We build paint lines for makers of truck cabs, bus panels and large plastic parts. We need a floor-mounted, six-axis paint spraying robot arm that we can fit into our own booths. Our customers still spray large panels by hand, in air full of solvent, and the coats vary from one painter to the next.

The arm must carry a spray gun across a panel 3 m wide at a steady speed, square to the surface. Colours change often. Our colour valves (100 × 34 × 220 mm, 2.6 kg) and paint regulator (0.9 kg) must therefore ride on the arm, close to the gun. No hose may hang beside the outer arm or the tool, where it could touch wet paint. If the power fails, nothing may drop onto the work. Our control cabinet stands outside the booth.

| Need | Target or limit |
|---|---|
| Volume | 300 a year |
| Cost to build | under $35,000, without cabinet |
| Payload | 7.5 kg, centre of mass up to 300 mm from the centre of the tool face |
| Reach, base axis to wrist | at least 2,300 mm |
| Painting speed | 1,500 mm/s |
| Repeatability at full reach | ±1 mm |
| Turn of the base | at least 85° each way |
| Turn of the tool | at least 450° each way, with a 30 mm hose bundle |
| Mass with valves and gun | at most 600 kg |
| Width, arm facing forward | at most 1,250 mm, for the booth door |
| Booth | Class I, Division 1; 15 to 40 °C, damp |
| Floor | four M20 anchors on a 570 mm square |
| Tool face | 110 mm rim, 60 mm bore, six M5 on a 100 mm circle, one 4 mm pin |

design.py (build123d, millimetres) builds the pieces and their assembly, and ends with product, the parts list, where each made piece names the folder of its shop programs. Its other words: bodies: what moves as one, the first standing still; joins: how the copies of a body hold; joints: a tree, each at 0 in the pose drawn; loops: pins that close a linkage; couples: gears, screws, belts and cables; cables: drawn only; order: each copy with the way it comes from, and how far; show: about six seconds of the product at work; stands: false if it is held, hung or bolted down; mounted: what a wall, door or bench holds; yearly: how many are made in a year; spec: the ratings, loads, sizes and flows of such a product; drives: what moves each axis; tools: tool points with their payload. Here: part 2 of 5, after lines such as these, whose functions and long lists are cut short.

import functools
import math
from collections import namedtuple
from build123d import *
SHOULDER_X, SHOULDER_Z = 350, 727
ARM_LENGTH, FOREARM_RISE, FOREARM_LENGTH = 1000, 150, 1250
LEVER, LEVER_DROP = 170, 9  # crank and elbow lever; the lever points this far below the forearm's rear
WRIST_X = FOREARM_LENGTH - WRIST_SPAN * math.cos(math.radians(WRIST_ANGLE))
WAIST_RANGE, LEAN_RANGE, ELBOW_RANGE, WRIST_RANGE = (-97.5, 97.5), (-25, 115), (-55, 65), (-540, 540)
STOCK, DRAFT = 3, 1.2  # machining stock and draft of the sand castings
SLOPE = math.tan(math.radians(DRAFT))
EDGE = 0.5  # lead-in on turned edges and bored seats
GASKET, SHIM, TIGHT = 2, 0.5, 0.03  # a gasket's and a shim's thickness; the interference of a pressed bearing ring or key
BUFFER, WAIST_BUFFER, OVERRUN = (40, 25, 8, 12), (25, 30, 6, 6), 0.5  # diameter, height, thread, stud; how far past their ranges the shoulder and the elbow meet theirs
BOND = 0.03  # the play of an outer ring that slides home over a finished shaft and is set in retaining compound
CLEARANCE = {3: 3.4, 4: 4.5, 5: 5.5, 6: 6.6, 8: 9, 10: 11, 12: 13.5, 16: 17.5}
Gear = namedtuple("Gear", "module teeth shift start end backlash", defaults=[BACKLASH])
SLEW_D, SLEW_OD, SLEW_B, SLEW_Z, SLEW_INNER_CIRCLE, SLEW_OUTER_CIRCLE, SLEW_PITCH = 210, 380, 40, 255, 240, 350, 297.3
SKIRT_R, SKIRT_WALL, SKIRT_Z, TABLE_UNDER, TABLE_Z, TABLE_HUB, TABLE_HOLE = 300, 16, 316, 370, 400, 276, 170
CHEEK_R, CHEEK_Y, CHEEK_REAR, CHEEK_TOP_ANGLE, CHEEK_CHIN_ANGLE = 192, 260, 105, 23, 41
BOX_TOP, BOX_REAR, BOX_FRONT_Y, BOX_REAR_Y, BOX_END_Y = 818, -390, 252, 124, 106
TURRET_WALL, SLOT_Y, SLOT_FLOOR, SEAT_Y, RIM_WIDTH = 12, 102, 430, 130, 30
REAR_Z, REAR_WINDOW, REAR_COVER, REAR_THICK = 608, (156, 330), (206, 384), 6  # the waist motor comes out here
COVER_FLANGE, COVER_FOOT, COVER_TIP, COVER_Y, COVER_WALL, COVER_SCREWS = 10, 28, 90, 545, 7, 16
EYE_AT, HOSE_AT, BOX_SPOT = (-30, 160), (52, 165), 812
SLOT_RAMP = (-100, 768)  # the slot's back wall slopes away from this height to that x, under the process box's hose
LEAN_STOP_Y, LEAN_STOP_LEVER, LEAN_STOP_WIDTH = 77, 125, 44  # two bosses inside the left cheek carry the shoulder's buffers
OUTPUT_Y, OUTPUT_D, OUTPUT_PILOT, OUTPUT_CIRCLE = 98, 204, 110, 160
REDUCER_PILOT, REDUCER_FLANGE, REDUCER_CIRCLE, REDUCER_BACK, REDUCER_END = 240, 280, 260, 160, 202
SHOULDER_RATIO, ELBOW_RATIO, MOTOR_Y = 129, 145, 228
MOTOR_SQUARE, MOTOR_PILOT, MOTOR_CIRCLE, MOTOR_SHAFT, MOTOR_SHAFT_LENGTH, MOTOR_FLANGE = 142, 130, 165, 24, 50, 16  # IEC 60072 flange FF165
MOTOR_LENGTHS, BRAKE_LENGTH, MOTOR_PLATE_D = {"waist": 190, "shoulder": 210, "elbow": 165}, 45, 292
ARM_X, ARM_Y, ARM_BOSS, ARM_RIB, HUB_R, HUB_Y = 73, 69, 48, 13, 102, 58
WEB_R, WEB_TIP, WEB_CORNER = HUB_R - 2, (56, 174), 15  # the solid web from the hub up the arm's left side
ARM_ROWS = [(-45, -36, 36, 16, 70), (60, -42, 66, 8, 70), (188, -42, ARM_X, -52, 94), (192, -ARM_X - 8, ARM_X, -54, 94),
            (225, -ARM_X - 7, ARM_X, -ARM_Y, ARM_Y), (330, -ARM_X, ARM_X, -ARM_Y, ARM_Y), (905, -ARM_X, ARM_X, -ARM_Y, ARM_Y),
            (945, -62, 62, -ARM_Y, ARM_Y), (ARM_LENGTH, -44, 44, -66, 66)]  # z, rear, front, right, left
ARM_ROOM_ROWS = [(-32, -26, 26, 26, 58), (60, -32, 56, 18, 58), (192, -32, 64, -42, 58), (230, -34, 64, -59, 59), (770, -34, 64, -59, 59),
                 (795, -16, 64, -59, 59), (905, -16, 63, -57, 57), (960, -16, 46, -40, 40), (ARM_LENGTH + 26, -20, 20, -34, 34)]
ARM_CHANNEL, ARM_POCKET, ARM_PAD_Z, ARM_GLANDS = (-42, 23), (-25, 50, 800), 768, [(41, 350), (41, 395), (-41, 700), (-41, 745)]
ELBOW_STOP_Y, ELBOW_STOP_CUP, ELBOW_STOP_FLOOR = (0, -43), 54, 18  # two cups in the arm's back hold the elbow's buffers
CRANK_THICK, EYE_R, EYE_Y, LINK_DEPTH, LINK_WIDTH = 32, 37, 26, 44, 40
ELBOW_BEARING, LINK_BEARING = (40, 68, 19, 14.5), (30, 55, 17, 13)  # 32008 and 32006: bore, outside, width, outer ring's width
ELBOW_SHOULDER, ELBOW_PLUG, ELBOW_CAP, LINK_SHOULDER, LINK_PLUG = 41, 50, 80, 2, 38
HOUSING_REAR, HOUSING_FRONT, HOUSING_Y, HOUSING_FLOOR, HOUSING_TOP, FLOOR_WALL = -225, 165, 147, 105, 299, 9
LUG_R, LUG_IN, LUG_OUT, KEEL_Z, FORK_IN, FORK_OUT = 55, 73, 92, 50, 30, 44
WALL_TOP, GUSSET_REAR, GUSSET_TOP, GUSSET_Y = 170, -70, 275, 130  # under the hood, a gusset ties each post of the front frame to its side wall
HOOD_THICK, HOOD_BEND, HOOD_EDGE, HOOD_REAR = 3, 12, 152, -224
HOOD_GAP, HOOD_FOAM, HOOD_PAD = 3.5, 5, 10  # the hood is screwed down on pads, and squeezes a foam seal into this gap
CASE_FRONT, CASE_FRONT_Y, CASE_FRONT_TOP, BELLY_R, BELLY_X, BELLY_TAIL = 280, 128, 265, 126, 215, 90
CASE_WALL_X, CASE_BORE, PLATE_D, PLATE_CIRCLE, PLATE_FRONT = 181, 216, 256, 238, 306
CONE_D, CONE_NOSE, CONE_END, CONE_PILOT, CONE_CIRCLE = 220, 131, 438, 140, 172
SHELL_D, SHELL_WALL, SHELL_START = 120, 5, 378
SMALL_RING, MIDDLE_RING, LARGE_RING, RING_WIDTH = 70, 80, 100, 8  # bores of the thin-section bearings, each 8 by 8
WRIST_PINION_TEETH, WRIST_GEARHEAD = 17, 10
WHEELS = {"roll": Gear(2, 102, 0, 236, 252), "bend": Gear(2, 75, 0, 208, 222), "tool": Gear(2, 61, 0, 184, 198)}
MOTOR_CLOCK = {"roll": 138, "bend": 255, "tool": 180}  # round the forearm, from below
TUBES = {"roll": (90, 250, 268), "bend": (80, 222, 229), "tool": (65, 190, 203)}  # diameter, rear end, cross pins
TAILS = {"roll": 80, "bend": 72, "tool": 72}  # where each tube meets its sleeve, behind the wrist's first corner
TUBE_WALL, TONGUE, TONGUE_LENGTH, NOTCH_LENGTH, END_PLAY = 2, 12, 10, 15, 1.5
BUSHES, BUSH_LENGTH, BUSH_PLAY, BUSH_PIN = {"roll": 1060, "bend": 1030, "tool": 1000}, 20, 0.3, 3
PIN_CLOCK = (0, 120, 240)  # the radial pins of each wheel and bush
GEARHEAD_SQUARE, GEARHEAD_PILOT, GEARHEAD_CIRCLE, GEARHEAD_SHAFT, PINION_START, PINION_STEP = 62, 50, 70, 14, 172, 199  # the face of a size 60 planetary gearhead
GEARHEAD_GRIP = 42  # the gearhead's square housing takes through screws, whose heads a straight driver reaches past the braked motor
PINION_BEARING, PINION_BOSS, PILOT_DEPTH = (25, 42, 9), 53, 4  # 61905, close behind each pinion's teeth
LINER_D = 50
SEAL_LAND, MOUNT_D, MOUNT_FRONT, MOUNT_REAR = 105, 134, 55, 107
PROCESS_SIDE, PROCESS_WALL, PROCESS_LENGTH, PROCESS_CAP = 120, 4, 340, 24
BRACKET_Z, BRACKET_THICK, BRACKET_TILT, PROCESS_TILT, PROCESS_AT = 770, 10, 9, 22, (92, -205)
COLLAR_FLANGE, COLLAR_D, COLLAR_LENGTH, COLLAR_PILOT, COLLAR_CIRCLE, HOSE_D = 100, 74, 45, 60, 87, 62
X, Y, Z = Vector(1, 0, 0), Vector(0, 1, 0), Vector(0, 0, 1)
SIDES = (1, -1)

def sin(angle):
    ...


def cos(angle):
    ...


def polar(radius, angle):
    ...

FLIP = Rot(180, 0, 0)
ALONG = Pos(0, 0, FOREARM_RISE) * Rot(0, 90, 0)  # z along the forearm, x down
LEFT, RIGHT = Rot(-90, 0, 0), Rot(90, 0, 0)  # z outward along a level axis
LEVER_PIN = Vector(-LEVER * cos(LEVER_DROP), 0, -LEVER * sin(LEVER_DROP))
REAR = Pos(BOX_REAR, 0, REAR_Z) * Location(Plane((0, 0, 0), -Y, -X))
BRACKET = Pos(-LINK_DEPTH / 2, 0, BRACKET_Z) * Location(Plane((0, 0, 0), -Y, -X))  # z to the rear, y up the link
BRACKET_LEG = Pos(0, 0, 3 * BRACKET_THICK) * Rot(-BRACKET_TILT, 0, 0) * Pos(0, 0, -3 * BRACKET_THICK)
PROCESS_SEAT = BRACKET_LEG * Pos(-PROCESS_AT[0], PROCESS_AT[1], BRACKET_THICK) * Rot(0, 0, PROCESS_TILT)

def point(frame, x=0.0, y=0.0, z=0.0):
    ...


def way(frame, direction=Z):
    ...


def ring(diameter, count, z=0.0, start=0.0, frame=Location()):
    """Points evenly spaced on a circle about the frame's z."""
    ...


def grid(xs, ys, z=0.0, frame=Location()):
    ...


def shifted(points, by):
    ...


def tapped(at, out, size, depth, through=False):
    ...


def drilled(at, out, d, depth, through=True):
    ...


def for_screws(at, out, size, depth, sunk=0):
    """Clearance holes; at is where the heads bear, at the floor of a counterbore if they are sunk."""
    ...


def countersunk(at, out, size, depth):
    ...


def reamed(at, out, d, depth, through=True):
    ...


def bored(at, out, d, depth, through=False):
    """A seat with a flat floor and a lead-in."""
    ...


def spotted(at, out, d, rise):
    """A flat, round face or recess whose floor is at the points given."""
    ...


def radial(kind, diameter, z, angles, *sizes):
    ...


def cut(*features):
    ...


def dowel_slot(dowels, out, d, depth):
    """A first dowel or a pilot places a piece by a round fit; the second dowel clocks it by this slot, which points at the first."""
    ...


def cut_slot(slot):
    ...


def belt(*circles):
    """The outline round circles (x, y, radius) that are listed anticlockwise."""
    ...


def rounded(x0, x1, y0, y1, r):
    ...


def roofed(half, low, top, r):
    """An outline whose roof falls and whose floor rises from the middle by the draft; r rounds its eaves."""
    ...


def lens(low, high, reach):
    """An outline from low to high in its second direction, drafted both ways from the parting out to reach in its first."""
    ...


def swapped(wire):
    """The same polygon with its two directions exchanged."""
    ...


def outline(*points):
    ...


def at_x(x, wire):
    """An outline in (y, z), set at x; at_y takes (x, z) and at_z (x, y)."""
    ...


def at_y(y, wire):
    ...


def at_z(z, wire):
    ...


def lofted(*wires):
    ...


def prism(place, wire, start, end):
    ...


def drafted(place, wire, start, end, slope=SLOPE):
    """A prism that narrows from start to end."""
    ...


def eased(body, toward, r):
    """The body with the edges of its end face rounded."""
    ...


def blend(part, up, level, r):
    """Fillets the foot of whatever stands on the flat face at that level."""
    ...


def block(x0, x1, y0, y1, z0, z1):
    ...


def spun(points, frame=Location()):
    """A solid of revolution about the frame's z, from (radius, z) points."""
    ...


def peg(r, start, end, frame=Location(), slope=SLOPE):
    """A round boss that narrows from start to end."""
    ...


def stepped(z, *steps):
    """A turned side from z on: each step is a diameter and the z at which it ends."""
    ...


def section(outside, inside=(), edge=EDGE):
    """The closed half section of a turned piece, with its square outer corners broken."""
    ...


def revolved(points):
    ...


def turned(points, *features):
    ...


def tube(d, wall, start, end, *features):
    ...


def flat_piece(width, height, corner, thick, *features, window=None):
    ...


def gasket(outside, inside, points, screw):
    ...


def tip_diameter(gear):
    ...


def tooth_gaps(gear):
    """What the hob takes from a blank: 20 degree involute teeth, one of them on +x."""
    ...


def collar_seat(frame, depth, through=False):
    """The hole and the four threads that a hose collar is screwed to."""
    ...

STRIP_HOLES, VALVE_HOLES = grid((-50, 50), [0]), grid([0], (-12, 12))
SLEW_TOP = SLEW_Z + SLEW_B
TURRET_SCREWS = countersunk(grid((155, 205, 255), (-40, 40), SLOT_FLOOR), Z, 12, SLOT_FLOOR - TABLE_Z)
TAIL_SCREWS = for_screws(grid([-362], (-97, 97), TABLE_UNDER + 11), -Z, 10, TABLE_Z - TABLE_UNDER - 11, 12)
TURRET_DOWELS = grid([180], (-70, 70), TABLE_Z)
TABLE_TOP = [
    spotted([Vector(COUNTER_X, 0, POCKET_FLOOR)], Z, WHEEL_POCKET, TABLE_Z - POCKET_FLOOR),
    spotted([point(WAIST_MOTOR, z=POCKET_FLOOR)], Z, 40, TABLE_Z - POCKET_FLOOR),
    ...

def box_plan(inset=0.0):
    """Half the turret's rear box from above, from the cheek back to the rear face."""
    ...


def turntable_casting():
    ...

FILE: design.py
def make_turntable():
    with BuildPart() as table:
        add(turntable_casting())
        split(bisect_by=Plane.XY.offset(TABLE_Z), keep=Keep.BOTTOM)
        add(spun([(0, SLEW_TOP - 5), (SLEW_D / 2 - 0.03 - EDGE, SLEW_TOP - 5), (SLEW_D / 2 - 0.03, SLEW_TOP - 5 + EDGE), (SLEW_D / 2 - 0.03, SLEW_TOP), (170, SLEW_TOP),
                  (170, SKIRT_Z), (SKIRT_R + 5, SKIRT_Z), (SKIRT_R + 5, SLEW_Z), (0, SLEW_Z)]), mode=Mode.SUBTRACT)
        cut(*TABLE_TOP, TAIL_SCREWS)
    return table.part


# ================================================================ turret
def cheek(inset, corner=14, floor=TABLE_Z):
    """The side outline of a cheek and its cover, drawn in by inset."""
    r, rear, low = CHEEK_R - inset, CHEEK_REAR + inset + corner, floor + inset + corner
    high = SHOULDER_Z + (r - corner - (SHOULDER_X - rear) * sin(CHEEK_TOP_ANGLE)) / cos(CHEEK_TOP_ANGLE)
    chin = SHOULDER_X + (r - corner - (SHOULDER_Z - low) * cos(CHEEK_CHIN_ANGLE)) / sin(CHEEK_CHIN_ANGLE)
    return belt((SHOULDER_X, SHOULDER_Z, r), (rear, high, corner), (rear, low, corner), (chin, low, corner))


def rear_box(inset, floor):
    """The tapering box behind the cheeks; its roof falls from the middle by the draft."""
    return lofted(*[at_x(x, roofed(half, floor, BOX_TOP - inset, 10)) for x, half in [(CHEEK_REAR + 30, BOX_FRONT_Y - inset - 2), *box_plan(inset)]])


RIM_POINTS = [cheek(13).position_at((k + 0.3) / COVER_SCREWS) for k in range(COVER_SCREWS)]
SLOT_GLANDS = tapped([Vector(0, 70, z) for z in (700, 750)], X, 20, TURRET_WALL, True)
HOSE_OUT = Pos(*HOSE_AT, BOX_SPOT)
EYES = grid([EYE_AT[0]], (-EYE_AT[1], EYE_AT[1]), BOX_SPOT)
REAR_SCREWS = for_screws(grid((-89, 89), (-172, -86, 0, 86, 172), REAR_THICK), Z, 6, REAR_THICK)
VENT = tapped([Vector(0, -100, REAR_THICK)], Z, 20, REAR_THICK, True)
TURRET_TOP = [spotted(EYES, Z, 40, 8), tapped(EYES, Z, 16, 29, True), spotted([HOSE_OUT.position], Z, COLLAR_FLANGE + 2, 8), *collar_seat(HOSE_OUT, 11, True)]
TURRET_UNDER = [tapped([Vector(p.X, p.Y, TABLE_Z) for p in TAIL_SCREWS.at], -Z, 10, 24), reamed(TURRET_DOWELS[:1], -Z, 10, 16, False)]
TURRET_DOWEL_SLOT = dowel_slot(TURRET_DOWELS, -Z, 10, 16)
TURRET_REAR = [tapped([point(REAR, p.X, p.Y) for p in REAR_SCREWS.at], -X, 6, TURRET_WALL + 3, True)]
# Each of the shoulder's buffers stands square to the edge of the arm's web that meets it
WEB_TAPER = math.degrees(math.atan2(*WEB_TIP[::-1]) - math.acos((WEB_R - WEB_CORNER) / math.hypot(*WEB_TIP)))
LEAN_STOPS = [Pos(SHOULDER_X, 0, SHOULDER_Z) * Rot(0, end + s * (OVERRUN - WEB_TAPER), 0) * Pos(s * (WEB_R + BUFFER[1]), LEAN_STOP_Y, LEAN_STOP_LEVER) * Rot(0, -90 * s, 0)
              for end, s in zip(LEAN_RANGE[::-1], SIDES)]
LEAN_STOP_HOLES = [tapped([stop.position], way(stop), BUFFER[2], BUFFER[3] + 2) for stop in LEAN_STOPS]


def outward(side):
    """z runs out along the shoulder axis on that side."""
    return LEFT if side > 0 else RIGHT


def turret_side(side):
    axis = Pos(SHOULDER_X, 0, SHOULDER_Z) * outward(side)
    return [spotted([point(axis, z=SEAT_Y)], Y * side, REDUCER_FLANGE + 4, 2 * STOCK), bored([point(axis, z=SEAT_Y)], Y * side, REDUCER_PILOT + 0.06, SEAT_Y - SLOT_Y, True),
            tapped(ring(REDUCER_CIRCLE, 12, SEAT_Y, 15, axis), Y * side, 12, SEAT_Y - SLOT_Y, True),
            tapped([Vector(p.X, side * CHEEK_Y, p.Y) for p in RIM_POINTS], Y * side, 6, 13)]


@functools.cache
def turret_outside():
    y = CHEEK_Y + STOCK
    with BuildPart() as turret:
        add([drafted(at_y, cheek(-SLOPE * y, floor=TABLE_Z - 0.4), 0, side * y) for side in SIDES])
        add(rear_box(0, TABLE_Z - 0.5))
    return turret.part


def turret_casting():
    """The outside with stock on its rear face."""
    stock = prism(at_z, swapped(lens(BOX_REAR - STOCK, BOX_REAR + 2, BOX_END_Y)), 300, 900) & prism(at_x, roofed(BOX_END_Y, TABLE_Z - 0.5, BOX_TOP, 10), BOX_REAR - 10, BOX_REAR)
    return turret_outside() + stock


def slot_back(wall, top):
    """The slot's back wall from the top down, set back by that much."""
    x, z = SLOT_RAMP
    return [(x - wall, top), (x - wall, BOX_TOP - wall / 2), (-wall, z - wall / 2)]


@functools.cache
def turret_slot():
    """The gap between the cheeks, with a lip along the chin and the bosses of the shoulder's buffers."""
    gap = prism(at_y, outline((0, SLOT_FLOOR), (278, SLOT_FLOOR), (400, 536), (560, 536), (560, 930), *slot_back(0, 930)), -SLOT_Y, SLOT_Y)
    tip, root = -BUFFER[0] / 2, SLOT_Y + 5 - LEAN_STOP_Y
    boss = prism(at_x, outline((tip, 0), (tip, -30), (root, -85), (root, 0)), -LEAN_STOP_WIDTH / 2, LEAN_STOP_WIDTH / 2)
    return gap - [boss.moved(stop) & turret_outside() for stop in LEAN_STOPS]


@functools.cache
def turret_room():
    w, rim = TURRET_WALL, CHEEK_Y - 18
    with BuildPart() as room:
        add(prism(at_y, cheek(w), -rim, rim))
        add(rear_box(w, TABLE_Z - 20))
        add(block(-w, 600, -CHEEK_Y, CHEEK_Y, 300, TABLE_Z + w), mode=Mode.SUBTRACT)
        add(prism(at_y, outline((-w, 300), (600, 300), (600, 1000), *slot_back(w, 1000)), -SLOT_Y - w, SLOT_Y + w), mode=Mode.SUBTRACT)
        for side in SIDES:
            axis = Pos(SHOULDER_X, 0, SHOULDER_Z) * outward(side)
            add(peg(154, SLOT_Y, SEAT_Y + STOCK, axis, 0.3), mode=Mode.SUBTRACT)
            add(peg(REDUCER_PILOT / 2 - STOCK - 1, SLOT_Y, SEAT_Y + 10, axis, 0))
            add(prism(at_y, cheek(RIM_WIDTH), side * (rim - 10), side * (CHEEK_Y + STOCK)))
        add([peg(17, BOX_TOP, BOX_SPOT - 29, Pos(p.X, p.Y)) for p in EYES], mode=Mode.SUBTRACT)
        add([block(BOX_REAR, p.X + 12, p.Y * 0.88, p.Y * 1.4, TABLE_Z - 30, TABLE_Z + 34) for p in TAIL_SCREWS.at], mode=Mode.SUBTRACT)
        add(prism(at_x, rounded(-REAR_WINDOW[0] / 2, REAR_WINDOW[0] / 2, REAR_Z - REAR_WINDOW[1] / 2, REAR_Z + REAR_WINDOW[1] / 2, 12), BOX_REAR - 30, BOX_REAR + 2 * w))
    return room.part


def make_turret():
    with BuildPart() as turret:
        add(turret_outside())
        add(block(-600, 600, -CHEEK_Y, CHEEK_Y, TABLE_Z, 1000), mode=Mode.INTERSECT)
        add(turret_slot(), mode=Mode.SUBTRACT)
        add(turret_room(), mode=Mode.SUBTRACT)
        cut(*turret_side(1), *turret_side(-1), *TURRET_TOP, TURRET_SCREWS, *TURRET_UNDER, *TURRET_REAR, SLOT_GLANDS, *LEAN_STOP_HOLES)
        cut_slot(TURRET_DOWEL_SLOT)
    return turret.part


def make_rear_cover():
    return flat_piece(*REAR_COVER, 12, REAR_THICK, REAR_SCREWS, VENT)


def make_rear_gasket():
    return flat_piece(*REAR_COVER, 12, GASKET, REAR_SCREWS, window=REAR_WINDOW)


COVER_SEAT = CHEEK_Y + GASKET


def cover_screws(side):
    return for_screws([Vector(p.X, side * (COVER_SEAT + COVER_FLANGE - 1), p.Y) for p in RIM_POINTS], Y * side, 6, COVER_FLANGE - 1, 2)._replace(head=14)


def dome(side, inset, start, end, corner, edge):
    """The cover's tapering body from start to end, inset from the cheek's outline at its foot."""
    taper = (COVER_TIP - COVER_FOOT) / (COVER_Y - COVER_SEAT - COVER_FLANGE)
    foot = cheek(inset - taper * (COVER_SEAT + COVER_FLANGE - start), 0)
    sharp = [at_y(side * start, v).center() for v in foot.vertices() if math.hypot(v.X - SHOULDER_X, v.Y - SHOULDER_Z) > CHEEK_R]
    with BuildPart() as body:
        add(drafted(at_y, foot, side * start, side * end, taper))
        fillet([e for e in body.edges() if e.bounding_box().size.Y > 1 and any(e.distance_to(p) < 0.01 for p in sharp)], corner)
        fillet(body.faces().sort_by(Axis((0, 0, 0), Y * side))[-1].edges(), edge)
    return body.part


def cover_outside(side):
    foot = COVER_SEAT + COVER_FLANGE
    with BuildPart() as cover:
        add(dome(side, COVER_FOOT, foot - 4, COVER_Y, 18, 14))
        add(drafted(at_y, cheek(0), side * (COVER_SEAT - STOCK), side * foot))
        blend(cover, Y * side, foot, 5)
    return cover.part


def cover_room(side):
    return dome(side, COVER_FOOT + COVER_WALL, COVER_SEAT - 2 * STOCK, COVER_Y - COVER_WALL + 1.5, 18 - COVER_WALL, 14 - COVER_WALL)


def shoulder_cover(side):
    with BuildPart() as cover:
        add(cover_outside(side))
        add(cover_room(side), mode=Mode.SUBTRACT)
        split(bisect_by=Plane((0, side * COVER_SEAT, 0), z_dir=Y * side), keep=Keep.TOP)
        cut(cover_screws(side))
    return cover.part


def make_left_shoulder_cover():
    return shoulder_cover(1)


def make_right_shoulder_cover():
    return shoulder_cover(-1)


def make_cover_gasket():
    return gasket(cheek(0), cheek(RIM_WIDTH), RIM_POINTS, 6)


# The motor plate closes the reducer's grease room and carries the motor
MOTOR_PLATE = section(stepped(REDUCER_BACK, (MOTOR_PLATE_D, MOTOR_Y)),
                      stepped(REDUCER_BACK, (REDUCER_PILOT + 0.05, REDUCER_END + 4), (50, REDUCER_END + 9), (62, MOTOR_Y - 6), (MOTOR_PILOT + 0.03, MOTOR_Y)), 1)
REDUCER_SCREWS = for_screws(ring(REDUCER_CIRCLE, 12, MOTOR_Y, 15), Z, 12, MOTOR_Y - REDUCER_BACK)
PLATE_NIPPLES = tapped(ring(204, 2, MOTOR_Y), Z, 6, MOTOR_Y - REDUCER_END - 4, True)
MOTOR_PLATE_HOLES = [REDUCER_SCREWS, tapped(ring(MOTOR_CIRCLE, 4, MOTOR_Y, 45), Z, 10, MOTOR_Y - REDUCER_END - 4, True), PLATE_NIPPLES]
OUTPUT_SCREWS = for_screws(ring(OUTPUT_CIRCLE, 6, REDUCER_END - 16, 30), Z, 16, REDUCER_END - 16 - OUTPUT_Y, 16)


def make_motor_plate():
    return turned(MOTOR_PLATE, *MOTOR_PLATE_HOLES)


# ================================================================ lower arm, crank and link
def arm_section(z, rear, front, right, left, corner=9):
    """A chamfered section of the lower arm, drafted from its parting at x = 0."""
    half = lambda x, s: [(x - s * corner, right + SLOPE * abs(x)), (x, right + corner + SLOPE * abs(x)), (x, left - corner - SLOPE * abs(x)), (x - s * corner, left - SLOPE * abs(x))]
    return at_z(z, outline((0, right), *half(front, 1), (0, left), *half(rear, -1)[::-1]))


def output_holes(side):
    """Pilot and threads for a reducer's output face."""
    return [bored([Y * side * OUTPUT_Y], Y * side, OUTPUT_PILOT, 5), tapped(ring(OUTPUT_CIRCLE, 6, OUTPUT_Y, 30 if side > 0 else 0, outward(side)), Y * side, 16, CRANK_THICK if side < 0 else 26, side < 0)]


def taper_seat(z, side, face, shoulder, bearing):
    return bored([Vector(0, side * face, z)], Y * side, bearing[1] - TIGHT, face - shoulder)


ARM_FACE = ARM_Y - 1
ARM_LEFT = output_holes(1)
ARM_SEATS = {s: [spotted([Vector(0, s * ARM_FACE, ARM_LENGTH)], Y * s, 2 * ARM_BOSS + 14, 8), taper_seat(ARM_LENGTH, s, ARM_FACE, ELBOW_SHOULDER, ELBOW_BEARING)] for s in SIDES}
ARM_GLAND_HOLES = tapped([Vector(-ARM_X, y, z) for y, z in ARM_GLANDS], -X, 20, ARM_X - 34, True)
# The link's upper eye meets a buffer as the elbow opens, and the crank's boss meets one as it closes
ELBOW_STOPS = [Pos(EYE_R + BUFFER[1] - LEVER * cos(end - LEVER_DROP), y, z + LEVER * sin(end - LEVER_DROP)) * Rot(0, -90, 0)
               for end, y, z in zip((ELBOW_RANGE[0] - OVERRUN, ELBOW_RANGE[1] + OVERRUN), ELBOW_STOP_Y, (ARM_LENGTH, 0))]
ELBOW_STOP_HOLES = [tapped([stop.position], -X, BUFFER[2], ELBOW_STOP_FLOOR, through) for stop, through in zip(ELBOW_STOPS, (True, False))]


@functools.cache
def arm_outside():
    with BuildPart() as arm:
        add(lofted(*[arm_section(*row) for row in ARM_ROWS]))
        add(eased(drafted(at_x, rounded(-ARM_CHANNEL[1] - 2, ARM_CHANNEL[1] + 2, 150, 900, 6), -ARM_X - 10, ARM_CHANNEL[0]), X, 3), mode=Mode.SUBTRACT)  # the link nests here
        add(eased(drafted(at_x, rounded(-ARM_POCKET[1] - 2, ARM_POCKET[1] + 2, ARM_POCKET[2], 1100, 12), -ARM_X - 10, ARM_POCKET[0]), X, 3), mode=Mode.SUBTRACT)
        rib = outline((-ARM_RIB - 2, -ARM_Y + 2), (-ARM_RIB, -ARM_Y - 2.2), (0, -ARM_Y - 2.5), (ARM_RIB, -ARM_Y - 2.2), (ARM_RIB + 2, -ARM_Y + 2))
        add([prism(at_z, rib, 228, ARM_LENGTH - 57).rotate(Axis.Z, a) for a in (0, 180)])
        add(drafted(at_x, rounded(-30, 30, ARM_PAD_Z - 22, ARM_PAD_Z + 22, 6), ARM_X - 2, ARM_X + 11, 0.5))  # the pad on the arm's front
        add(prism(at_y, Wire.make_circle(ARM_BOSS).moved(Pos(0, ARM_LENGTH)), -90, 90) & prism(at_z, lens(-ARM_FACE - STOCK, ARM_FACE + STOCK, ARM_BOSS + 2), 900, 1100))
        add(prism(at_y, belt((0, 0, WEB_R), *[(s * WEB_TIP[0], WEB_TIP[1], WEB_CORNER) for s in SIDES]), 0, 120) & prism(at_z, lens(HUB_Y + 2, 91, HUB_R), -120, 200))
        add(prism(at_y, Wire.make_circle(HUB_R), 0, 120) & prism(at_z, lens(80, OUTPUT_Y + STOCK, HUB_R + 2), -120, 200))
        x, y, z = ELBOW_STOPS[1].position
        add(drafted(at_x, belt((y, z, BUFFER[0] / 2), (-10, z - 36, 5), (-10, z + 58, 5), (y, z + 58, 10)), 0, x))  # the lug under the lower buffer
        add([eased(peg(ELBOW_STOP_CUP / 2, 20, 0, slope=0.05), -Z, 3).moved(stop) for stop in ELBOW_STOPS], mode=Mode.SUBTRACT)
    return arm.part


@functools.cache
def arm_room():
    with BuildPart() as room:
        add(lofted(*[arm_section(*row, corner=6) for row in ARM_ROOM_ROWS]))
        add([eased(peg(ELBOW_STOP_CUP / 2 + 12, 20, -ELBOW_STOP_FLOOR, slope=0.1), -Z, 5).moved(stop) for stop in ELBOW_STOPS], mode=Mode.SUBTRACT)
        add(peg(24, 40, OUTPUT_Y + 10, LEFT, 0))
        add(peg(29, -ARM_Y - 10, ARM_Y + 10, Pos(0, 0, ARM_LENGTH) * LEFT, 0))
    return room.part


def make_lower_arm():
    with BuildPart() as arm:
        add(arm_outside())
        add(arm_room(), mode=Mode.SUBTRACT)
        split(bisect_by=Plane((0, OUTPUT_Y, 0), z_dir=Y), keep=Keep.BOTTOM)
        cut(*ARM_LEFT, *ARM_SEATS[1], *ARM_SEATS[-1], ARM_GLAND_HOLES, *ELBOW_STOP_HOLES)
    return arm.part


CRANK_R, CRANK_BOSS_Y, CRANK_PIN_D, CRANK_PIN_END = 90, -FORK_IN, 40, -88
CRANK_BACK = output_holes(-1)
CRANK_EYE = bored([Vector(-LEVER, CRANK_BOSS_Y, 0)], Y, CRANK_PIN_D, CRANK_BOSS_Y - CRANK_PIN_END + 1)
CRANK_PIN_SCREW = countersunk([Vector(-LEVER, -OUTPUT_Y, 0)], -Y, 8, OUTPUT_Y + CRANK_PIN_END)  # draws the pressed pin against its shoulder


@functools.cache
def crank_casting():
    with BuildPart() as crank:
        add(drafted(at_y, belt((14, 0, CRANK_R), (-30, 2, CRANK_R - 2), (-LEVER, 0, EYE_R + 2), (-30, -2, CRANK_R - 2)), -OUTPUT_Y - STOCK, CRANK_THICK - OUTPUT_Y))
        add(peg(EYE_R, CRANK_THICK - OUTPUT_Y - 1, CRANK_BOSS_Y + STOCK, Pos(-LEVER, 0) * LEFT))
        add(peg(46, CRANK_THICK - OUTPUT_Y, -OUTPUT_Y - STOCK, LEFT, 0.1), mode=Mode.SUBTRACT)
    return crank.part


def make_crank():
    with BuildPart() as crank:
        add(crank_casting())
        add(block(-300, 300, -OUTPUT_Y, CRANK_BOSS_Y, -300, 300), mode=Mode.INTERSECT)
        cut(*CRANK_BACK, CRANK_EYE, CRANK_PIN_SCREW)
    return crank.part


LINK_SEATS = {s: [taper_seat(z, s, EYE_Y, LINK_SHOULDER, LINK_BEARING) for z in (0, ARM_LENGTH)] for s in SIDES}
LINK_THROUGH = spotted([Vector(0, -LINK_SHOULDER, z) for z in (0, ARM_LENGTH)], Y, 49, 2 * LINK_SHOULDER)
BRACKET_SCREWS = for_screws(grid([0], (35, 70), BRACKET_THICK), Z, 8, BRACKET_THICK)
LINK_THREADS = tapped([point(BRACKET, p.X, p.Y) for p in BRACKET_SCREWS.at], -X, 8, 18)
LINK_PAD = (BRACKET_Z - 4, BRACKET_Z + 92)


@functools.cache
def link_casting():
    with BuildPart() as link:
        add(prism(at_z, swapped(lens(-LINK_DEPTH / 2, LINK_DEPTH / 2, LINK_WIDTH / 2)), 0, ARM_LENGTH))
        add(prism(at_z, swapped(lens(-LINK_DEPTH / 2 - 2.5, 0, LINK_WIDTH / 2 - 1)), *LINK_PAD))
        for z in (0, ARM_LENGTH):
            face = EYE_Y + STOCK
            add(spun([(0, -face), (EYE_R - SLOPE * face, -face), (EYE_R, 0), (EYE_R - SLOPE * face, face), (0, face)], Pos(0, 0, z) * LEFT))
            add(spun([(0, -face), (23.5, -face), (21, 0), (23.5, face), (0, face)], Pos(0, 0, z) * LEFT), mode=Mode.SUBTRACT)
        for side in SIDES:
            for start, end in ((55, BRACKET_Z + 20), (BRACKET_Z + 85, ARM_LENGTH - 55)):
                add(eased(drafted(at_y, rounded(-11, 11, start, end, 9), side * LINK_WIDTH / 2, side * 8, 0.1), Y * -side, 4), mode=Mode.SUBTRACT)
    return link.part


def make_link():
    with BuildPart() as link:
        add(link_casting())
        add(block(-100, 100, -EYE_Y, EYE_Y, -100, ARM_LENGTH + 100), mode=Mode.INTERSECT)
        add(block(-LINK_DEPTH / 2, -LINK_DEPTH, -EYE_Y, EYE_Y, LINK_PAD[0] - 5, LINK_PAD[1] + 5), mode=Mode.SUBTRACT)
        cut(*LINK_SEATS[1], *LINK_SEATS[-1], LINK_THROUGH, LINK_THREADS)
    return link.part


# Each pivot is a pair of taper roller bearings between caps that are screwed down on its shaft, or between one cap and the crank pin's shoulder; a shim under each cap sets the preload
# A second shim, under each elbow cap's flange, is then fitted to nip the housing's lug
ELBOW_NOSE, LINK_NOSE = ELBOW_SHOULDER + ELBOW_BEARING[2], LINK_SHOULDER + LINK_BEARING[2]
ELBOW_SHAFT_END, LINK_SHAFT_END = LUG_OUT - 8.5, FORK_OUT - 6.5
ELBOW_JOURNAL, LINK_JOURNAL, CRANK_PIN_SEAT = ELBOW_BEARING[0] - 0.01, LINK_BEARING[0] - 0.01, CRANK_PIN_D + 0.05
ELBOW_SHAFT = section(stepped(-ELBOW_SHAFT_END, (ELBOW_JOURNAL, ELBOW_SHAFT_END)), edge=1)
ELBOW_SHAFT_HOLES = [tapped(ring(24, 4, s * ELBOW_SHAFT_END), Z * s, 6, 16) for s in SIDES]
ELBOW_CAP_SECTION = section(stepped(ELBOW_NOSE, (ELBOW_PLUG - 0.02, LUG_OUT + SHIM), (ELBOW_CAP, LUG_OUT + 5)), [*stepped(ELBOW_NOSE, (ELBOW_BEARING[0] + 0.02, ELBOW_SHAFT_END + SHIM)), (0, ELBOW_SHAFT_END + SHIM), (0, LUG_OUT + 5)])
ELBOW_CAP_SCREWS = for_screws(ring(24, 4, LUG_OUT - 2), Z, 6, 6, 7)
LINK_SHAFT = section(stepped(-LINK_SHAFT_END, (LINK_JOURNAL, LINK_SHAFT_END)), edge=1)
LINK_SHAFT_HOLES = [tapped([Z * s * LINK_SHAFT_END], Z * s, 8, 19) for s in SIDES]
LINK_CAP = section(stepped(LINK_NOSE, (LINK_PLUG - 0.02, FORK_OUT), (48, FORK_OUT + 3)), [*stepped(LINK_NOSE, (LINK_BEARING[0] + 0.02, LINK_SHAFT_END + SHIM)), (0, LINK_SHAFT_END + SHIM), (0, FORK_OUT + 3)])
LINK_CAP_SCREW = countersunk([Z * (FORK_OUT + 3)], Z, 8, 9)
CRANK_PIN = section(stepped(CRANK_PIN_END, (CRANK_PIN_SEAT, CRANK_BOSS_Y), (48, -EYE_Y - 1), (LINK_PLUG, -LINK_NOSE), (LINK_JOURNAL, LINK_SHAFT_END)))
CRANK_PIN_HOLES = [LINK_SHAFT_HOLES[0], tapped([Z * CRANK_PIN_END], -Z, 8, 19)]


def make_elbow_shaft():
    return turned(ELBOW_SHAFT, *ELBOW_SHAFT_HOLES)


def make_elbow_cap():
    return turned(ELBOW_CAP_SECTION, ELBOW_CAP_SCREWS)


def make_link_shaft():
    return turned(LINK_SHAFT, *LINK_SHAFT_HOLES)


def make_link_cap():
    return turned(LINK_CAP, LINK_CAP_SCREW)


def make_crank_pin():
    return turned(CRANK_PIN, *CRANK_PIN_HOLES)


# ================================================================ process box on the link
PROCESS_FIXINGS = grid([0], (-90, 90), -BRACKET_THICK, PROCESS_SEAT)
PROCESS_SCREWS = for_screws(PROCESS_FIXINGS, way(PROCESS_SEAT, -Z), 8, BRACKET_THICK)
BRACKET_LEG_OUTLINE = [(LINK_WIDTH / 2, 0), (-LINK_WIDTH / 2, 0), (-LINK_WIDTH / 2, -40), (-145, -105), (-145, -130), (-70, -310), (-40, -310), (LINK_WIDTH / 2, -60)]
BRACKET_TOP = 90
REGULATOR = Pos(-PROCESS_SIDE / 2, 8, -15) * Rot(0, -90, 0)
REGULATOR_SCREWS = for_screws(grid((-40, 40), [0], 21), Z, 4, 21, 34)
GROMMET, GROMMET_HOLE = Pos(-PROCESS_SIDE / 2, 8, 138) * Rot(0, -90, 0), 10
CAP_POCKET = PROCESS_CAP - 10
CAP_SCREWS = [for_screws([X * s * (PROCESS_SIDE / 2 + 4) - Z * (CAP_POCKET / 2)], X * s, 4, 4) for s in SIDES]
PROCESS_ENDS = [Pos(0, 0, PROCESS_LENGTH / 2), FLIP * Pos(0, 0, PROCESS_LENGTH / 2)]
PROCESS_HOLES = [drilled([Vector(0, PROCESS_SIDE / 2, z) for z in (-90, 90)], Y, CLEARANCE[8], PROCESS_WALL),
                 drilled([REGULATOR.position, GROMMET.position], -X, GROMMET_HOLE, PROCESS_WALL),  # paint out to the regulator, and back in
                 tapped([point(REGULATOR, p.X, p.Y) for p in REGULATOR_SCREWS.at], -X, 4, PROCESS_WALL, True),
                 *[tapped([Vector(s * PROCESS_SIDE / 2, 0, e * (PROCESS_LENGTH - CAP_POCKET) / 2) for e in SIDES], X * s, 4, PROCESS_WALL, True) for s in SIDES]]
PROCESS_COLLAR = Pos(0, 0, PROCESS_CAP - CAP_POCKET)
PROCESS_CAP_HOLES = collar_seat(PROCESS_COLLAR, PROCESS_CAP - CAP_POCKET, True)


def make_process_bracket():
    t, half = BRACKET_THICK, LINK_WIDTH / 2
    with BuildPart() as bracket:
        add(block(-half, half, 0, BRACKET_TOP, 0, t))
        add(Solid.revolve(Face(outline((-half, 0, 0), (half, 0, 0), (half, 0, t), (-half, 0, t))), BRACKET_TILT, Axis((0, 0, 3 * t), -X)))
        add(prism(at_z, outline(*BRACKET_LEG_OUTLINE), 0, t).moved(BRACKET_LEG))
        cut(BRACKET_SCREWS, PROCESS_SCREWS)
    return bracket.part


def make_process_box():
    with BuildPart() as box:
        with BuildSketch():
            RectangleRounded(PROCESS_SIDE, PROCESS_SIDE, 2 * PROCESS_WALL)
            RectangleRounded(PROCESS_SIDE - 2 * PROCESS_WALL, PROCESS_SIDE - 2 * PROCESS_WALL, PROCESS_WALL, mode=Mode.SUBTRACT)
        extrude(amount=PROCESS_LENGTH / 2, both=True)
        cut(*PROCESS_HOLES)
    return box.part


def make_process_cap():
    with BuildPart() as cap:
        with BuildSketch(Plane.XY.offset(-CAP_POCKET)):
            RectangleRounded(PROCESS_SIDE + 8, PROCESS_SIDE + 8, 10)
        extrude(amount=PROCESS_CAP)
        with BuildSketch():
            RectangleRounded(PROCESS_SIDE + 0.5, PROCESS_SIDE + 0.5, 8)
        extrude(amount=-CAP_POCKET, mode=Mode.SUBTRACT)
        cut(*PROCESS_CAP_HOLES, *CAP_SCREWS)
    return cap.part


# ================================================================ elbow box
HOUSING_COLLAR = ALONG * Pos(0, 0, HOUSING_REAR) * FLIP
CASE_SEAT, CASE_POCKET = HOUSING_FRONT + 30, 20.5

CASE_SCREWS = for_screws([Vector(CASE_SEAT, y, z) for y in (-135, 135) for z in (180, 235)], X, 8, CASE_SEAT - HOUSING_FRONT)
CASE_POCKETS = [(Vector(CASE_SEAT, math.copysign(162, p.Y), p.Z), Vector(CASE_SEAT, math.copysign(138, p.Y), p.Z)) for p in CASE_SCREWS.at]
CASE_DOWELS = [Vector(HOUSING_FRONT, y, 132) for y in (-135, 135)]
HOOD_SCREWS = for_screws(grid((-214, 152), (-80, 80), HOUSING_TOP + HOOD_THICK), Z, 5, HOOD_THICK)
HOUSING_FRONT_HOLES = [tapped([Vector(HOUSING_FRONT, p.Y, p.Z) for p in CASE_SCREWS.at], X, 8, 17), reamed(CASE_DOWELS, X, 6, 11, False)]
HOUSING_TOP_HOLES = [tapped(shifted(HOOD_SCREWS.at, -Z * HOOD_THICK), Z, 5, 10)]
HOUSING_REAR_HOLES = collar_seat(HOUSING_COLLAR, 22)
KEEL_PORTS = tapped(grid((-148, -180, -114), [-62], KEEL_Z), -Z, 20, 10, True)  # two cable glands and the purge vent
# The elbow box has its own pressure switch, sealed onto the floor over a hole to the outside air
BOX_SWITCH = Pos(50, 48, HOUSING_FLOOR + FLOOR_WALL)
BOX_SWITCH_SCREWS = for_screws([point(BOX_SWITCH, p.X, p.Y, -FLOOR_WALL) for p in VALVE_HOLES], -Z, 3, FLOOR_WALL)
BOX_SWITCH_PORT = drilled([point(BOX_SWITCH, z=-FLOOR_WALL)], -Z, 4, FLOOR_WALL)
HOUSING_SIDES = {s: [spotted([Y * s * LUG_OUT], Y * s, ELBOW_CAP + 3, 6), bored([Y * s * LUG_OUT], Y * s, ELBOW_PLUG, LUG_OUT - LUG_IN, True),
                     spotted([LEVER_PIN + Y * s * FORK_OUT], Y * s, 54, 6), bored([LEVER_PIN + Y * s * FORK_OUT], Y * s, LINK_PLUG, FORK_OUT - FORK_IN + 2, True)] for s in SIDES}


def hanging(inner, outer, top, bottom):
    """Front outline of a lug that hangs from the housing, drafted on both faces."""
    gain = SLOPE * (top - bottom)
    return [outline((s * inner, top), (s * (inner + gain), bottom), (s * (outer - gain), bottom), (s * outer, top)) for s in SIDES]


EAVE_Z, EAVE_R = HOUSING_TOP - HOOD_BEND, HOOD_BEND - HOOD_GAP
EAVE_Y = HOUSING_Y - SLOPE * (EAVE_Z - HOUSING_FLOOR) - EAVE_R / cos(DRAFT)


def arch(offset, start, end, floor=HOUSING_FLOOR):
    """The housing's drafted cross-section, grown by offset, from start to end along x."""
    foot = HOUSING_Y + offset / cos(DRAFT) - SLOPE * (floor - HOUSING_FLOOR)
    return prism(at_x, belt((foot, floor, 0), (EAVE_Y, EAVE_Z, EAVE_R + offset), (-EAVE_Y, EAVE_Z, EAVE_R + offset), (-foot, floor, 0)), start, end)


@functools.cache
def housing_outside():
    floor, top, front, gain = HOUSING_FLOOR, HOUSING_TOP, HOUSING_FRONT + STOCK, SLOPE * (HOUSING_TOP - HOUSING_FLOOR)
    with BuildPart() as housing:
        add(arch(0, HOUSING_REAR - 5.8, front + 2))
        add(prism(at_y, outline((HOUSING_REAR - 5.8, floor), (HOUSING_REAR - 5.8 + gain, top), (HOUSING_REAR - 10, top)), -200, 200), mode=Mode.SUBTRACT)
        add(prism(at_y, outline((HOUSING_REAR + 20, WALL_TOP), (137, WALL_TOP), (140, top), (HOUSING_REAR + 17, top)), -200, 200), mode=Mode.SUBTRACT)
        add([peg(HOOD_PAD / 2, top - HOOD_GAP - 1, top, Pos(p.X, p.Y), 0.05) for p in HOOD_SCREWS.at])
        add(eased(drafted(at_z, rounded(HOUSING_REAR + 20.5, 136.5, -HOUSING_Y + 9, HOUSING_Y - 9, 12), WALL_TOP + 1, floor + FLOOR_WALL), -Z, 4), mode=Mode.SUBTRACT)
        gusset = prism(at_y, outline((GUSSET_REAR - 20, floor), (145, floor), (145, GUSSET_TOP), (GUSSET_REAR, WALL_TOP)), -200, 200) & arch(0, HOUSING_REAR, front)
        add(gusset - drafted(at_z, rounded(HOUSING_REAR, front, -GUSSET_Y - gain, GUSSET_Y + gain, 5), top, floor - 1))
        add(eased(drafted(at_z, rounded(-215, -62, -LUG_OUT - 3.5, LUG_OUT + 3.5, 8), floor, KEEL_Z), -Z, 4))
        lug = prism(at_y, belt((0, 0, LUG_R), (107, floor + 8, 5), (-111, floor + 8, 5)), -100, 100)
        add([lug & prism(at_x, side, -200, 200) for side in hanging(LUG_IN, LUG_OUT + 4, floor, -LUG_R - 1)])
        lever = prism(at_y, belt((LEVER_PIN.X, LEVER_PIN.Z, EYE_R + 1), (-122, KEEL_Z + 6, 5), (-204, KEEL_Z + 6, 5)), -100, 100)
        add([lever & prism(at_x, side, -300, 0) for side in hanging(FORK_IN - 1, FORK_OUT + 4, KEEL_Z, LEVER_PIN.Z - EYE_R - 2)])
        add(spun([(0, 118), (BELLY_TAIL - 47, 118), (BELLY_TAIL - 1, HOUSING_FRONT + 1), (BELLY_TAIL - 1, front + 2), (0, front + 2)], ALONG) & block(0, 300, -100, 100, 0, floor))
        split(bisect_by=Plane.YZ.offset(front), keep=Keep.BOTTOM)
    return housing.part


def keel_room():
    return eased(drafted(at_z, rounded(-199, -74, -79, 79, 12), HOUSING_FLOOR + 10, KEEL_Z + 10), -Z, 4)


def housing_window():
    """The way for the wrist motors through the front frame."""
    return prism(at_x, rounded(-125, 125, HOUSING_FLOOR + 13, 280, 12), 130, HOUSING_FRONT + 12)


def make_elbow_housing():
    with BuildPart() as housing:
        add(housing_outside())
        add([housing_window(), keel_room()], mode=Mode.SUBTRACT)
        add(block(HOUSING_REAR, HOUSING_FRONT, -200, 200, -200, HOUSING_TOP + 1), mode=Mode.INTERSECT)
        cut(*HOUSING_FRONT_HOLES, *HOUSING_TOP_HOLES, *HOUSING_REAR_HOLES, KEEL_PORTS, BOX_SWITCH_SCREWS, BOX_SWITCH_PORT, *HOUSING_SIDES[1], *HOUSING_SIDES[-1])
    return housing.part


def make_motor_hood():
    with BuildPart() as hood:
        add(arch(HOOD_GAP + HOOD_THICK, HOOD_REAR, HOUSING_FRONT - 0.5, HOOD_EDGE))
        add(arch(HOOD_GAP, HOOD_REAR - 1, HOUSING_FRONT), mode=Mode.SUBTRACT)
        cut(HOOD_SCREWS)
    return hood.part


def make_hood_seal():
    """Foam tape over both end frames and along both sides, drawn before the hood squeezes it."""
    with BuildPart() as seal:
        add(arch(HOOD_FOAM, HOOD_REAR + 1, HOUSING_FRONT - 3, HOOD_EDGE + 2))
        add([arch(0, HOOD_REAR, HOUSING_FRONT), block(HOUSING_REAR + 16, 146, -200, 200, HOOD_EDGE + 14, 400)], mode=Mode.SUBTRACT)
        add([peg(HOOD_PAD / 2 + 0.5, EAVE_Z, HOUSING_TOP + HOOD_FOAM, Pos(p.X, p.Y), 0) for p in HOOD_SCREWS.at], mode=Mode.SUBTRACT)
    return seal.part


def motor_axis(name):
    """A wrist motor's axis, with z along the forearm."""
    return Pos(*polar(WHEELS[name].module * (WHEELS[name].teeth + WRIST_PINION_TEETH) / 2, MOTOR_CLOCK[name]))


def pinion_seat(name):
    """Where a pinion's bearing starts and ends."""
    return WHEELS[name].start - 3 - PINION_BEARING[2], WHEELS[name].start - 3


GEARHEAD_SCREWS = for_screws(ring(GEARHEAD_CIRCLE, 4, GEARHEAD_GRIP, 45), Z, 5, GEARHEAD_GRIP)
PLATE_SCREWS = for_screws(ring(PLATE_CIRCLE, 8, PLATE_FRONT - 7, 22.5), Z, 6, PLATE_FRONT - 7 - CASE_FRONT, 7)
CASE_EARTH, CASE_NIPPLE = tapped([Vector(HOUSING_FRONT, -88, 250)], -X, 6, 10), tapped([Vector(HOUSING_FRONT, -56, 266)], -X, 6, CASE_WALL_X - HOUSING_FRONT, True)
CASE_REAR = [bored([point(ALONG * motor_axis(n), z=HOUSING_FRONT) for n in WHEELS], -X, GEARHEAD_PILOT, PILOT_DEPTH),
             *[bored([point(ALONG * motor_axis(n), z=HOUSING_FRONT + PILOT_DEPTH)], -X, PINION_BEARING[1] + 0.02, pinion_seat(n)[1] - HOUSING_FRONT - PILOT_DEPTH, True) for n in WHEELS],
             bored([point(ALONG, z=HOUSING_FRONT)], -X, LINER_D + 0.4, CASE_WALL_X - HOUSING_FRONT, True),
             tapped([p for n in WHEELS for p in ring(GEARHEAD_CIRCLE, 4, HOUSING_FRONT, 45, ALONG * motor_axis(n))], -X, 5, 10),
             CASE_EARTH, CASE_NIPPLE, reamed(CASE_DOWELS[:1], -X, 6, 10, False)]
CASE_SLOT = dowel_slot(CASE_DOWELS, -X, 6, 10)
CASE_FRONT_HOLES = [bored([point(ALONG, z=CASE_FRONT)], X, CASE_BORE, 18, True), bored([point(ALONG, z=CASE_WALL_X)], X, MIDDLE_RING + 2 * RING_WIDTH + BOND, RING_WIDTH),
                    spotted([point(ALONG, z=CASE_WALL_X - RING_WIDTH - 2)], X, MIDDLE_RING + 12, 2),
                    tapped(ring(PLATE_CIRCLE, 8, CASE_FRONT, 22.5, ALONG), X, 6, 13)]


@functools.cache
def gear_case_outside():
    rear, front = HOUSING_FRONT - STOCK, CASE_FRONT + 8
    with BuildPart() as case:
        add(lofted(*[at_x(x, roofed(*size)) for x, size in ((rear, (HOUSING_Y + 1, 108, HOUSING_TOP + 3, 20)), (HOUSING_FRONT + 4, (HOUSING_Y + 1, 108, HOUSING_TOP + 3, 20)),
                                                             (CASE_FRONT, (CASE_FRONT_Y + 2, 108, CASE_FRONT_TOP + 2, 42)), (front, (CASE_FRONT_Y + 2, 108, CASE_FRONT_TOP + 2, 42)))]))
        add(spun([(0, rear), (BELLY_TAIL, rear), (BELLY_TAIL, HOUSING_FRONT), (BELLY_R, BELLY_X), (BELLY_R, front), (0, front)], ALONG))
        add(prism(at_z, swapped(lens(0, CASE_FRONT + 2, HOUSING_Y + 5)), 0, 320), mode=Mode.INTERSECT)
    return case.part


@functools.cache
def gear_case_room():
    inner = CASE_FRONT - 18
    with BuildPart() as room:
        add(lofted(at_x(CASE_WALL_X, roofed(122, 120, 288, 30)), at_x(inner, roofed(120, 120, 263, 36))))
        add(spun([(0, CASE_WALL_X), (BELLY_TAIL + 1, CASE_WALL_X), (BELLY_R - 10, BELLY_X + 3), (BELLY_R - 10, inner), (CASE_BORE / 2 - STOCK, inner), (CASE_BORE / 2 - STOCK, CASE_FRONT + 10), (0, CASE_FRONT + 10)], ALONG))
        add([peg(PINION_BOSS / 2, HOUSING_FRONT, pinion_seat(n)[1], ALONG * motor_axis(n), 0) for n in ("roll", "bend")], mode=Mode.SUBTRACT)
        add([peg(PINION_BEARING[1] / 2 - STOCK, HOUSING_FRONT - 10, pinion_seat(n)[1] + 1, ALONG * motor_axis(n), 0) for n in WHEELS])
        add(peg(LINER_D / 2 - STOCK, HOUSING_FRONT - 10, CASE_WALL_X + 1, ALONG, 0))
    return room.part


def make_gear_case():
    with BuildPart() as case:
        add(gear_case_outside())
        add(gear_case_room(), mode=Mode.SUBTRACT)
        add(block(HOUSING_FRONT, CASE_FRONT, -200, 200, 0, 400), mode=Mode.INTERSECT)
        add([prism(at_x, belt(*[(p.Y, p.Z, CASE_POCKET / 2) for p in pocket]), CASE_SEAT, CASE_FRONT) for pocket in CASE_POCKETS], mode=Mode.SUBTRACT)
        cut(*CASE_REAR, *CASE_FRONT_HOLES, CASE_SCREWS)
        cut_slot(CASE_SLOT)
    return case.part


# ================================================================ forearm: z is the distance from the elbow
ROLL_BEARING_X, CONE_SEAT, CONE_POCKET = 284, 340, 18.5
RELIEF = 0.5  # the bonded rings at the forearm's two ends stand this far clear of the bearing plate's floor and of the shell's end
CONE_SCREWS = for_screws(ring(CONE_CIRCLE, 6, CONE_SEAT, 30), Z, 8, CONE_SEAT - PLATE_FRONT)
BEARING_PLATE = section(stepped(CASE_FRONT - 6, (CASE_BORE - 0.12, CASE_FRONT), (PLATE_D, PLATE_FRONT), (CONE_PILOT - 0.05, PLATE_FRONT + 4)),
                        stepped(CASE_FRONT - 6, (LARGE_RING + 2 * RING_WIDTH + BOND, ROLL_BEARING_X + RING_WIDTH + RELIEF), (LARGE_RING + 12, 296), (105, 302), (94, PLATE_FRONT + 4)), 1)
BEARING_PLATE_HOLES = [PLATE_SCREWS, tapped(ring(CONE_CIRCLE, 6, PLATE_FRONT, 30), Z, 8, 19)]
CONE = section([*stepped(PLATE_FRONT, (CONE_D, PLATE_FRONT + 12)), (CONE_NOSE / 2, CONE_END)],
               stepped(PLATE_FRONT, (CONE_PILOT, PLATE_FRONT + 30), (SHELL_D - 2 * SHELL_WALL, SHELL_START), (SHELL_D + 0.2, CONE_END)))
SHELL_END = WRIST_X - MOUNT_FRONT - 7 - RING_WIDTH - RELIEF
MOUNT_SLEEVE = SHELL_D + 8
MOUNT = section([*stepped(MOUNT_FRONT, (MOUNT_D, MOUNT_FRONT + 6)), *stepped(MOUNT_FRONT + 19, (MOUNT_SLEEVE, MOUNT_REAR))],
                stepped(MOUNT_FRONT, (SEAL_LAND + 10, MOUNT_FRONT + 5), (LARGE_RING + 11, MOUNT_FRONT + 7), (LARGE_RING + 2 * RING_WIDTH + BOND, MOUNT_FRONT + 7 + RING_WIDTH + RELIEF), (SHELL_D + 0.2, MOUNT_REAR)))
MOUNT_ROWS, MOUNT_CLOCK = (82, 97), (90, 180, 270, 0)
MOUNT_SCREWS = [h for u in MOUNT_ROWS for h in radial(countersunk, MOUNT_SLEEVE, u, MOUNT_CLOCK, 5, 5)]
SHELL_HOLES = [h for u in MOUNT_ROWS for h in radial(tapped, SHELL_D, WRIST_X - u, MOUNT_CLOCK, 5, SHELL_WALL + 0.3, True)]
LINER = (HOUSING_REAR - 9, WHEELS["tool"].start - 2)


def make_bearing_plate():
    return turned(BEARING_PLATE, *BEARING_PLATE_HOLES)


def make_forearm_cone():
    with BuildPart() as cone:
        add(revolved(CONE))
        with BuildSketch(Plane.XY.offset(CONE_SEAT)):
            with PolarLocations(CONE_CIRCLE / 2 + 15, 6, 30):
                SlotCenterToCenter(30, CONE_POCKET)
        extrude(amount=CONE_END - CONE_SEAT, mode=Mode.SUBTRACT)
        cut(CONE_SCREWS)
    return cone.part


def make_forearm_shell():
    return tube(SHELL_D, SHELL_WALL, SHELL_START, SHELL_END, *SHELL_HOLES)


def make_hose_liner():
    return tube(LINER_D, TUBE_WALL, *LINER)


def make_wrist_mount():
    return turned(MOUNT, *MOUNT_SCREWS)


# Three nested tubes carry the wrist's three motions; each wheel runs in the next one's bore
def wheel_section(name):
    gear, (d, rear, pins), w = WHEELS[name], TUBES[name], RING_WIDTH
    tip, socket = tip_diameter(gear), d + 0.1
    if name == "tool":
        return section(stepped(CASE_WALL_X - w, (MIDDLE_RING + TIGHT, CASE_WALL_X), (MIDDLE_RING + 4, gear.start), (tip, gear.end), (MIDDLE_RING + 4, WHEELS["bend"].start), (MIDDLE_RING + TIGHT, WHEELS["bend"].start + w)),
                       stepped(CASE_WALL_X - w, (LINER_D + 1, rear), (socket, WHEELS["bend"].start + w)))
    bore, seat = (MIDDLE_RING, WHEELS["roll"].start) if name == "bend" else (LARGE_RING, ROLL_BEARING_X)
    return section(stepped(gear.start, (tip, gear.end), (LARGE_RING + 4, seat), (LARGE_RING + TIGHT, seat + w)),
                   stepped(gear.start, (bore + 2 * w + BOND, gear.start + w), (bore + 12, gear.start + w + 2), (d - 2 * TUBE_WALL, rear), (socket, seat + w)))


def hub_diameter(name):
    return (MIDDLE_RING if name == "tool" else LARGE_RING) + 4


def cross_pins(name, diameter, wall):
    return radial(reamed, diameter, TUBES[name][2], PIN_CLOCK, 5, wall + 0.3)


def wheel_pins(name):
    return cross_pins(name, hub_diameter(name), (hub_diameter(name) - TUBES[name][0]) / 2)


def wrist_wheel(name):
    with BuildPart() as wheel:
        add(revolved(wheel_section(name)))
        add(tooth_gaps(WHEELS[name]), mode=Mode.SUBTRACT)
        cut(*wheel_pins(name))
    return wheel.part


def tube_end(name):
    return WRIST_X - TAILS[name] - END_PLAY


def bush_pins(name, diameter, wall):
    """Three radial pins, pressed into the tube, hold and centre its bush, which slides on them as it grows with heat and damp."""
    return radial(reamed, diameter, BUSHES[name] + BUSH_LENGTH / 2, PIN_CLOCK, BUSH_PIN, wall + 0.1)


def tube_pins(name):
    return [*cross_pins(name, TUBES[name][0], TUBE_WALL), *bush_pins(name, TUBES[name][0], TUBE_WALL)]


def drive_tube(name):
    d, rear, _ = TUBES[name]
    with BuildPart() as drive:
        add(tube(d, TUBE_WALL, rear, tube_end(name), *tube_pins(name)))
        with BuildSketch(Plane.YZ):
            with Locations((0, tube_end(name))):
                SlotOverall(2 * NOTCH_LENGTH, TONGUE, rotation=90)
        extrude(amount=d, both=True, mode=Mode.SUBTRACT)
    return drive.part


def bush_diameter(name):
    return {"tool": TUBES["bend"][0] - 2 * TUBE_WALL, "bend": TUBES["roll"][0] - 2 * TUBE_WALL, "roll": SHELL_D - 2 * SHELL_WALL - 0.6}[name] - 0.4


def bush_section(name):
    start, end = BUSHES[name], BUSHES[name] + BUSH_LENGTH
    return section(stepped(start, (bush_diameter(name), end)), stepped(start, (TUBES[name][0] + BUSH_PLAY, end)), 1)


def bush_holes(name):
    return [holes._replace(kind="drill", d=BUSH_PIN + 0.1) for holes in bush_pins(name, bush_diameter(name), (bush_diameter(name) - TUBES[name][0]) / 2)]


PINION_JOURNAL = PINION_BEARING[0] + 0.01  # k5


def pinion_gear(name):
    return Gear(WHEELS[name].module, WRIST_PINION_TEETH, 0, WHEELS[name].start - 1, WHEELS[name].end + 1)
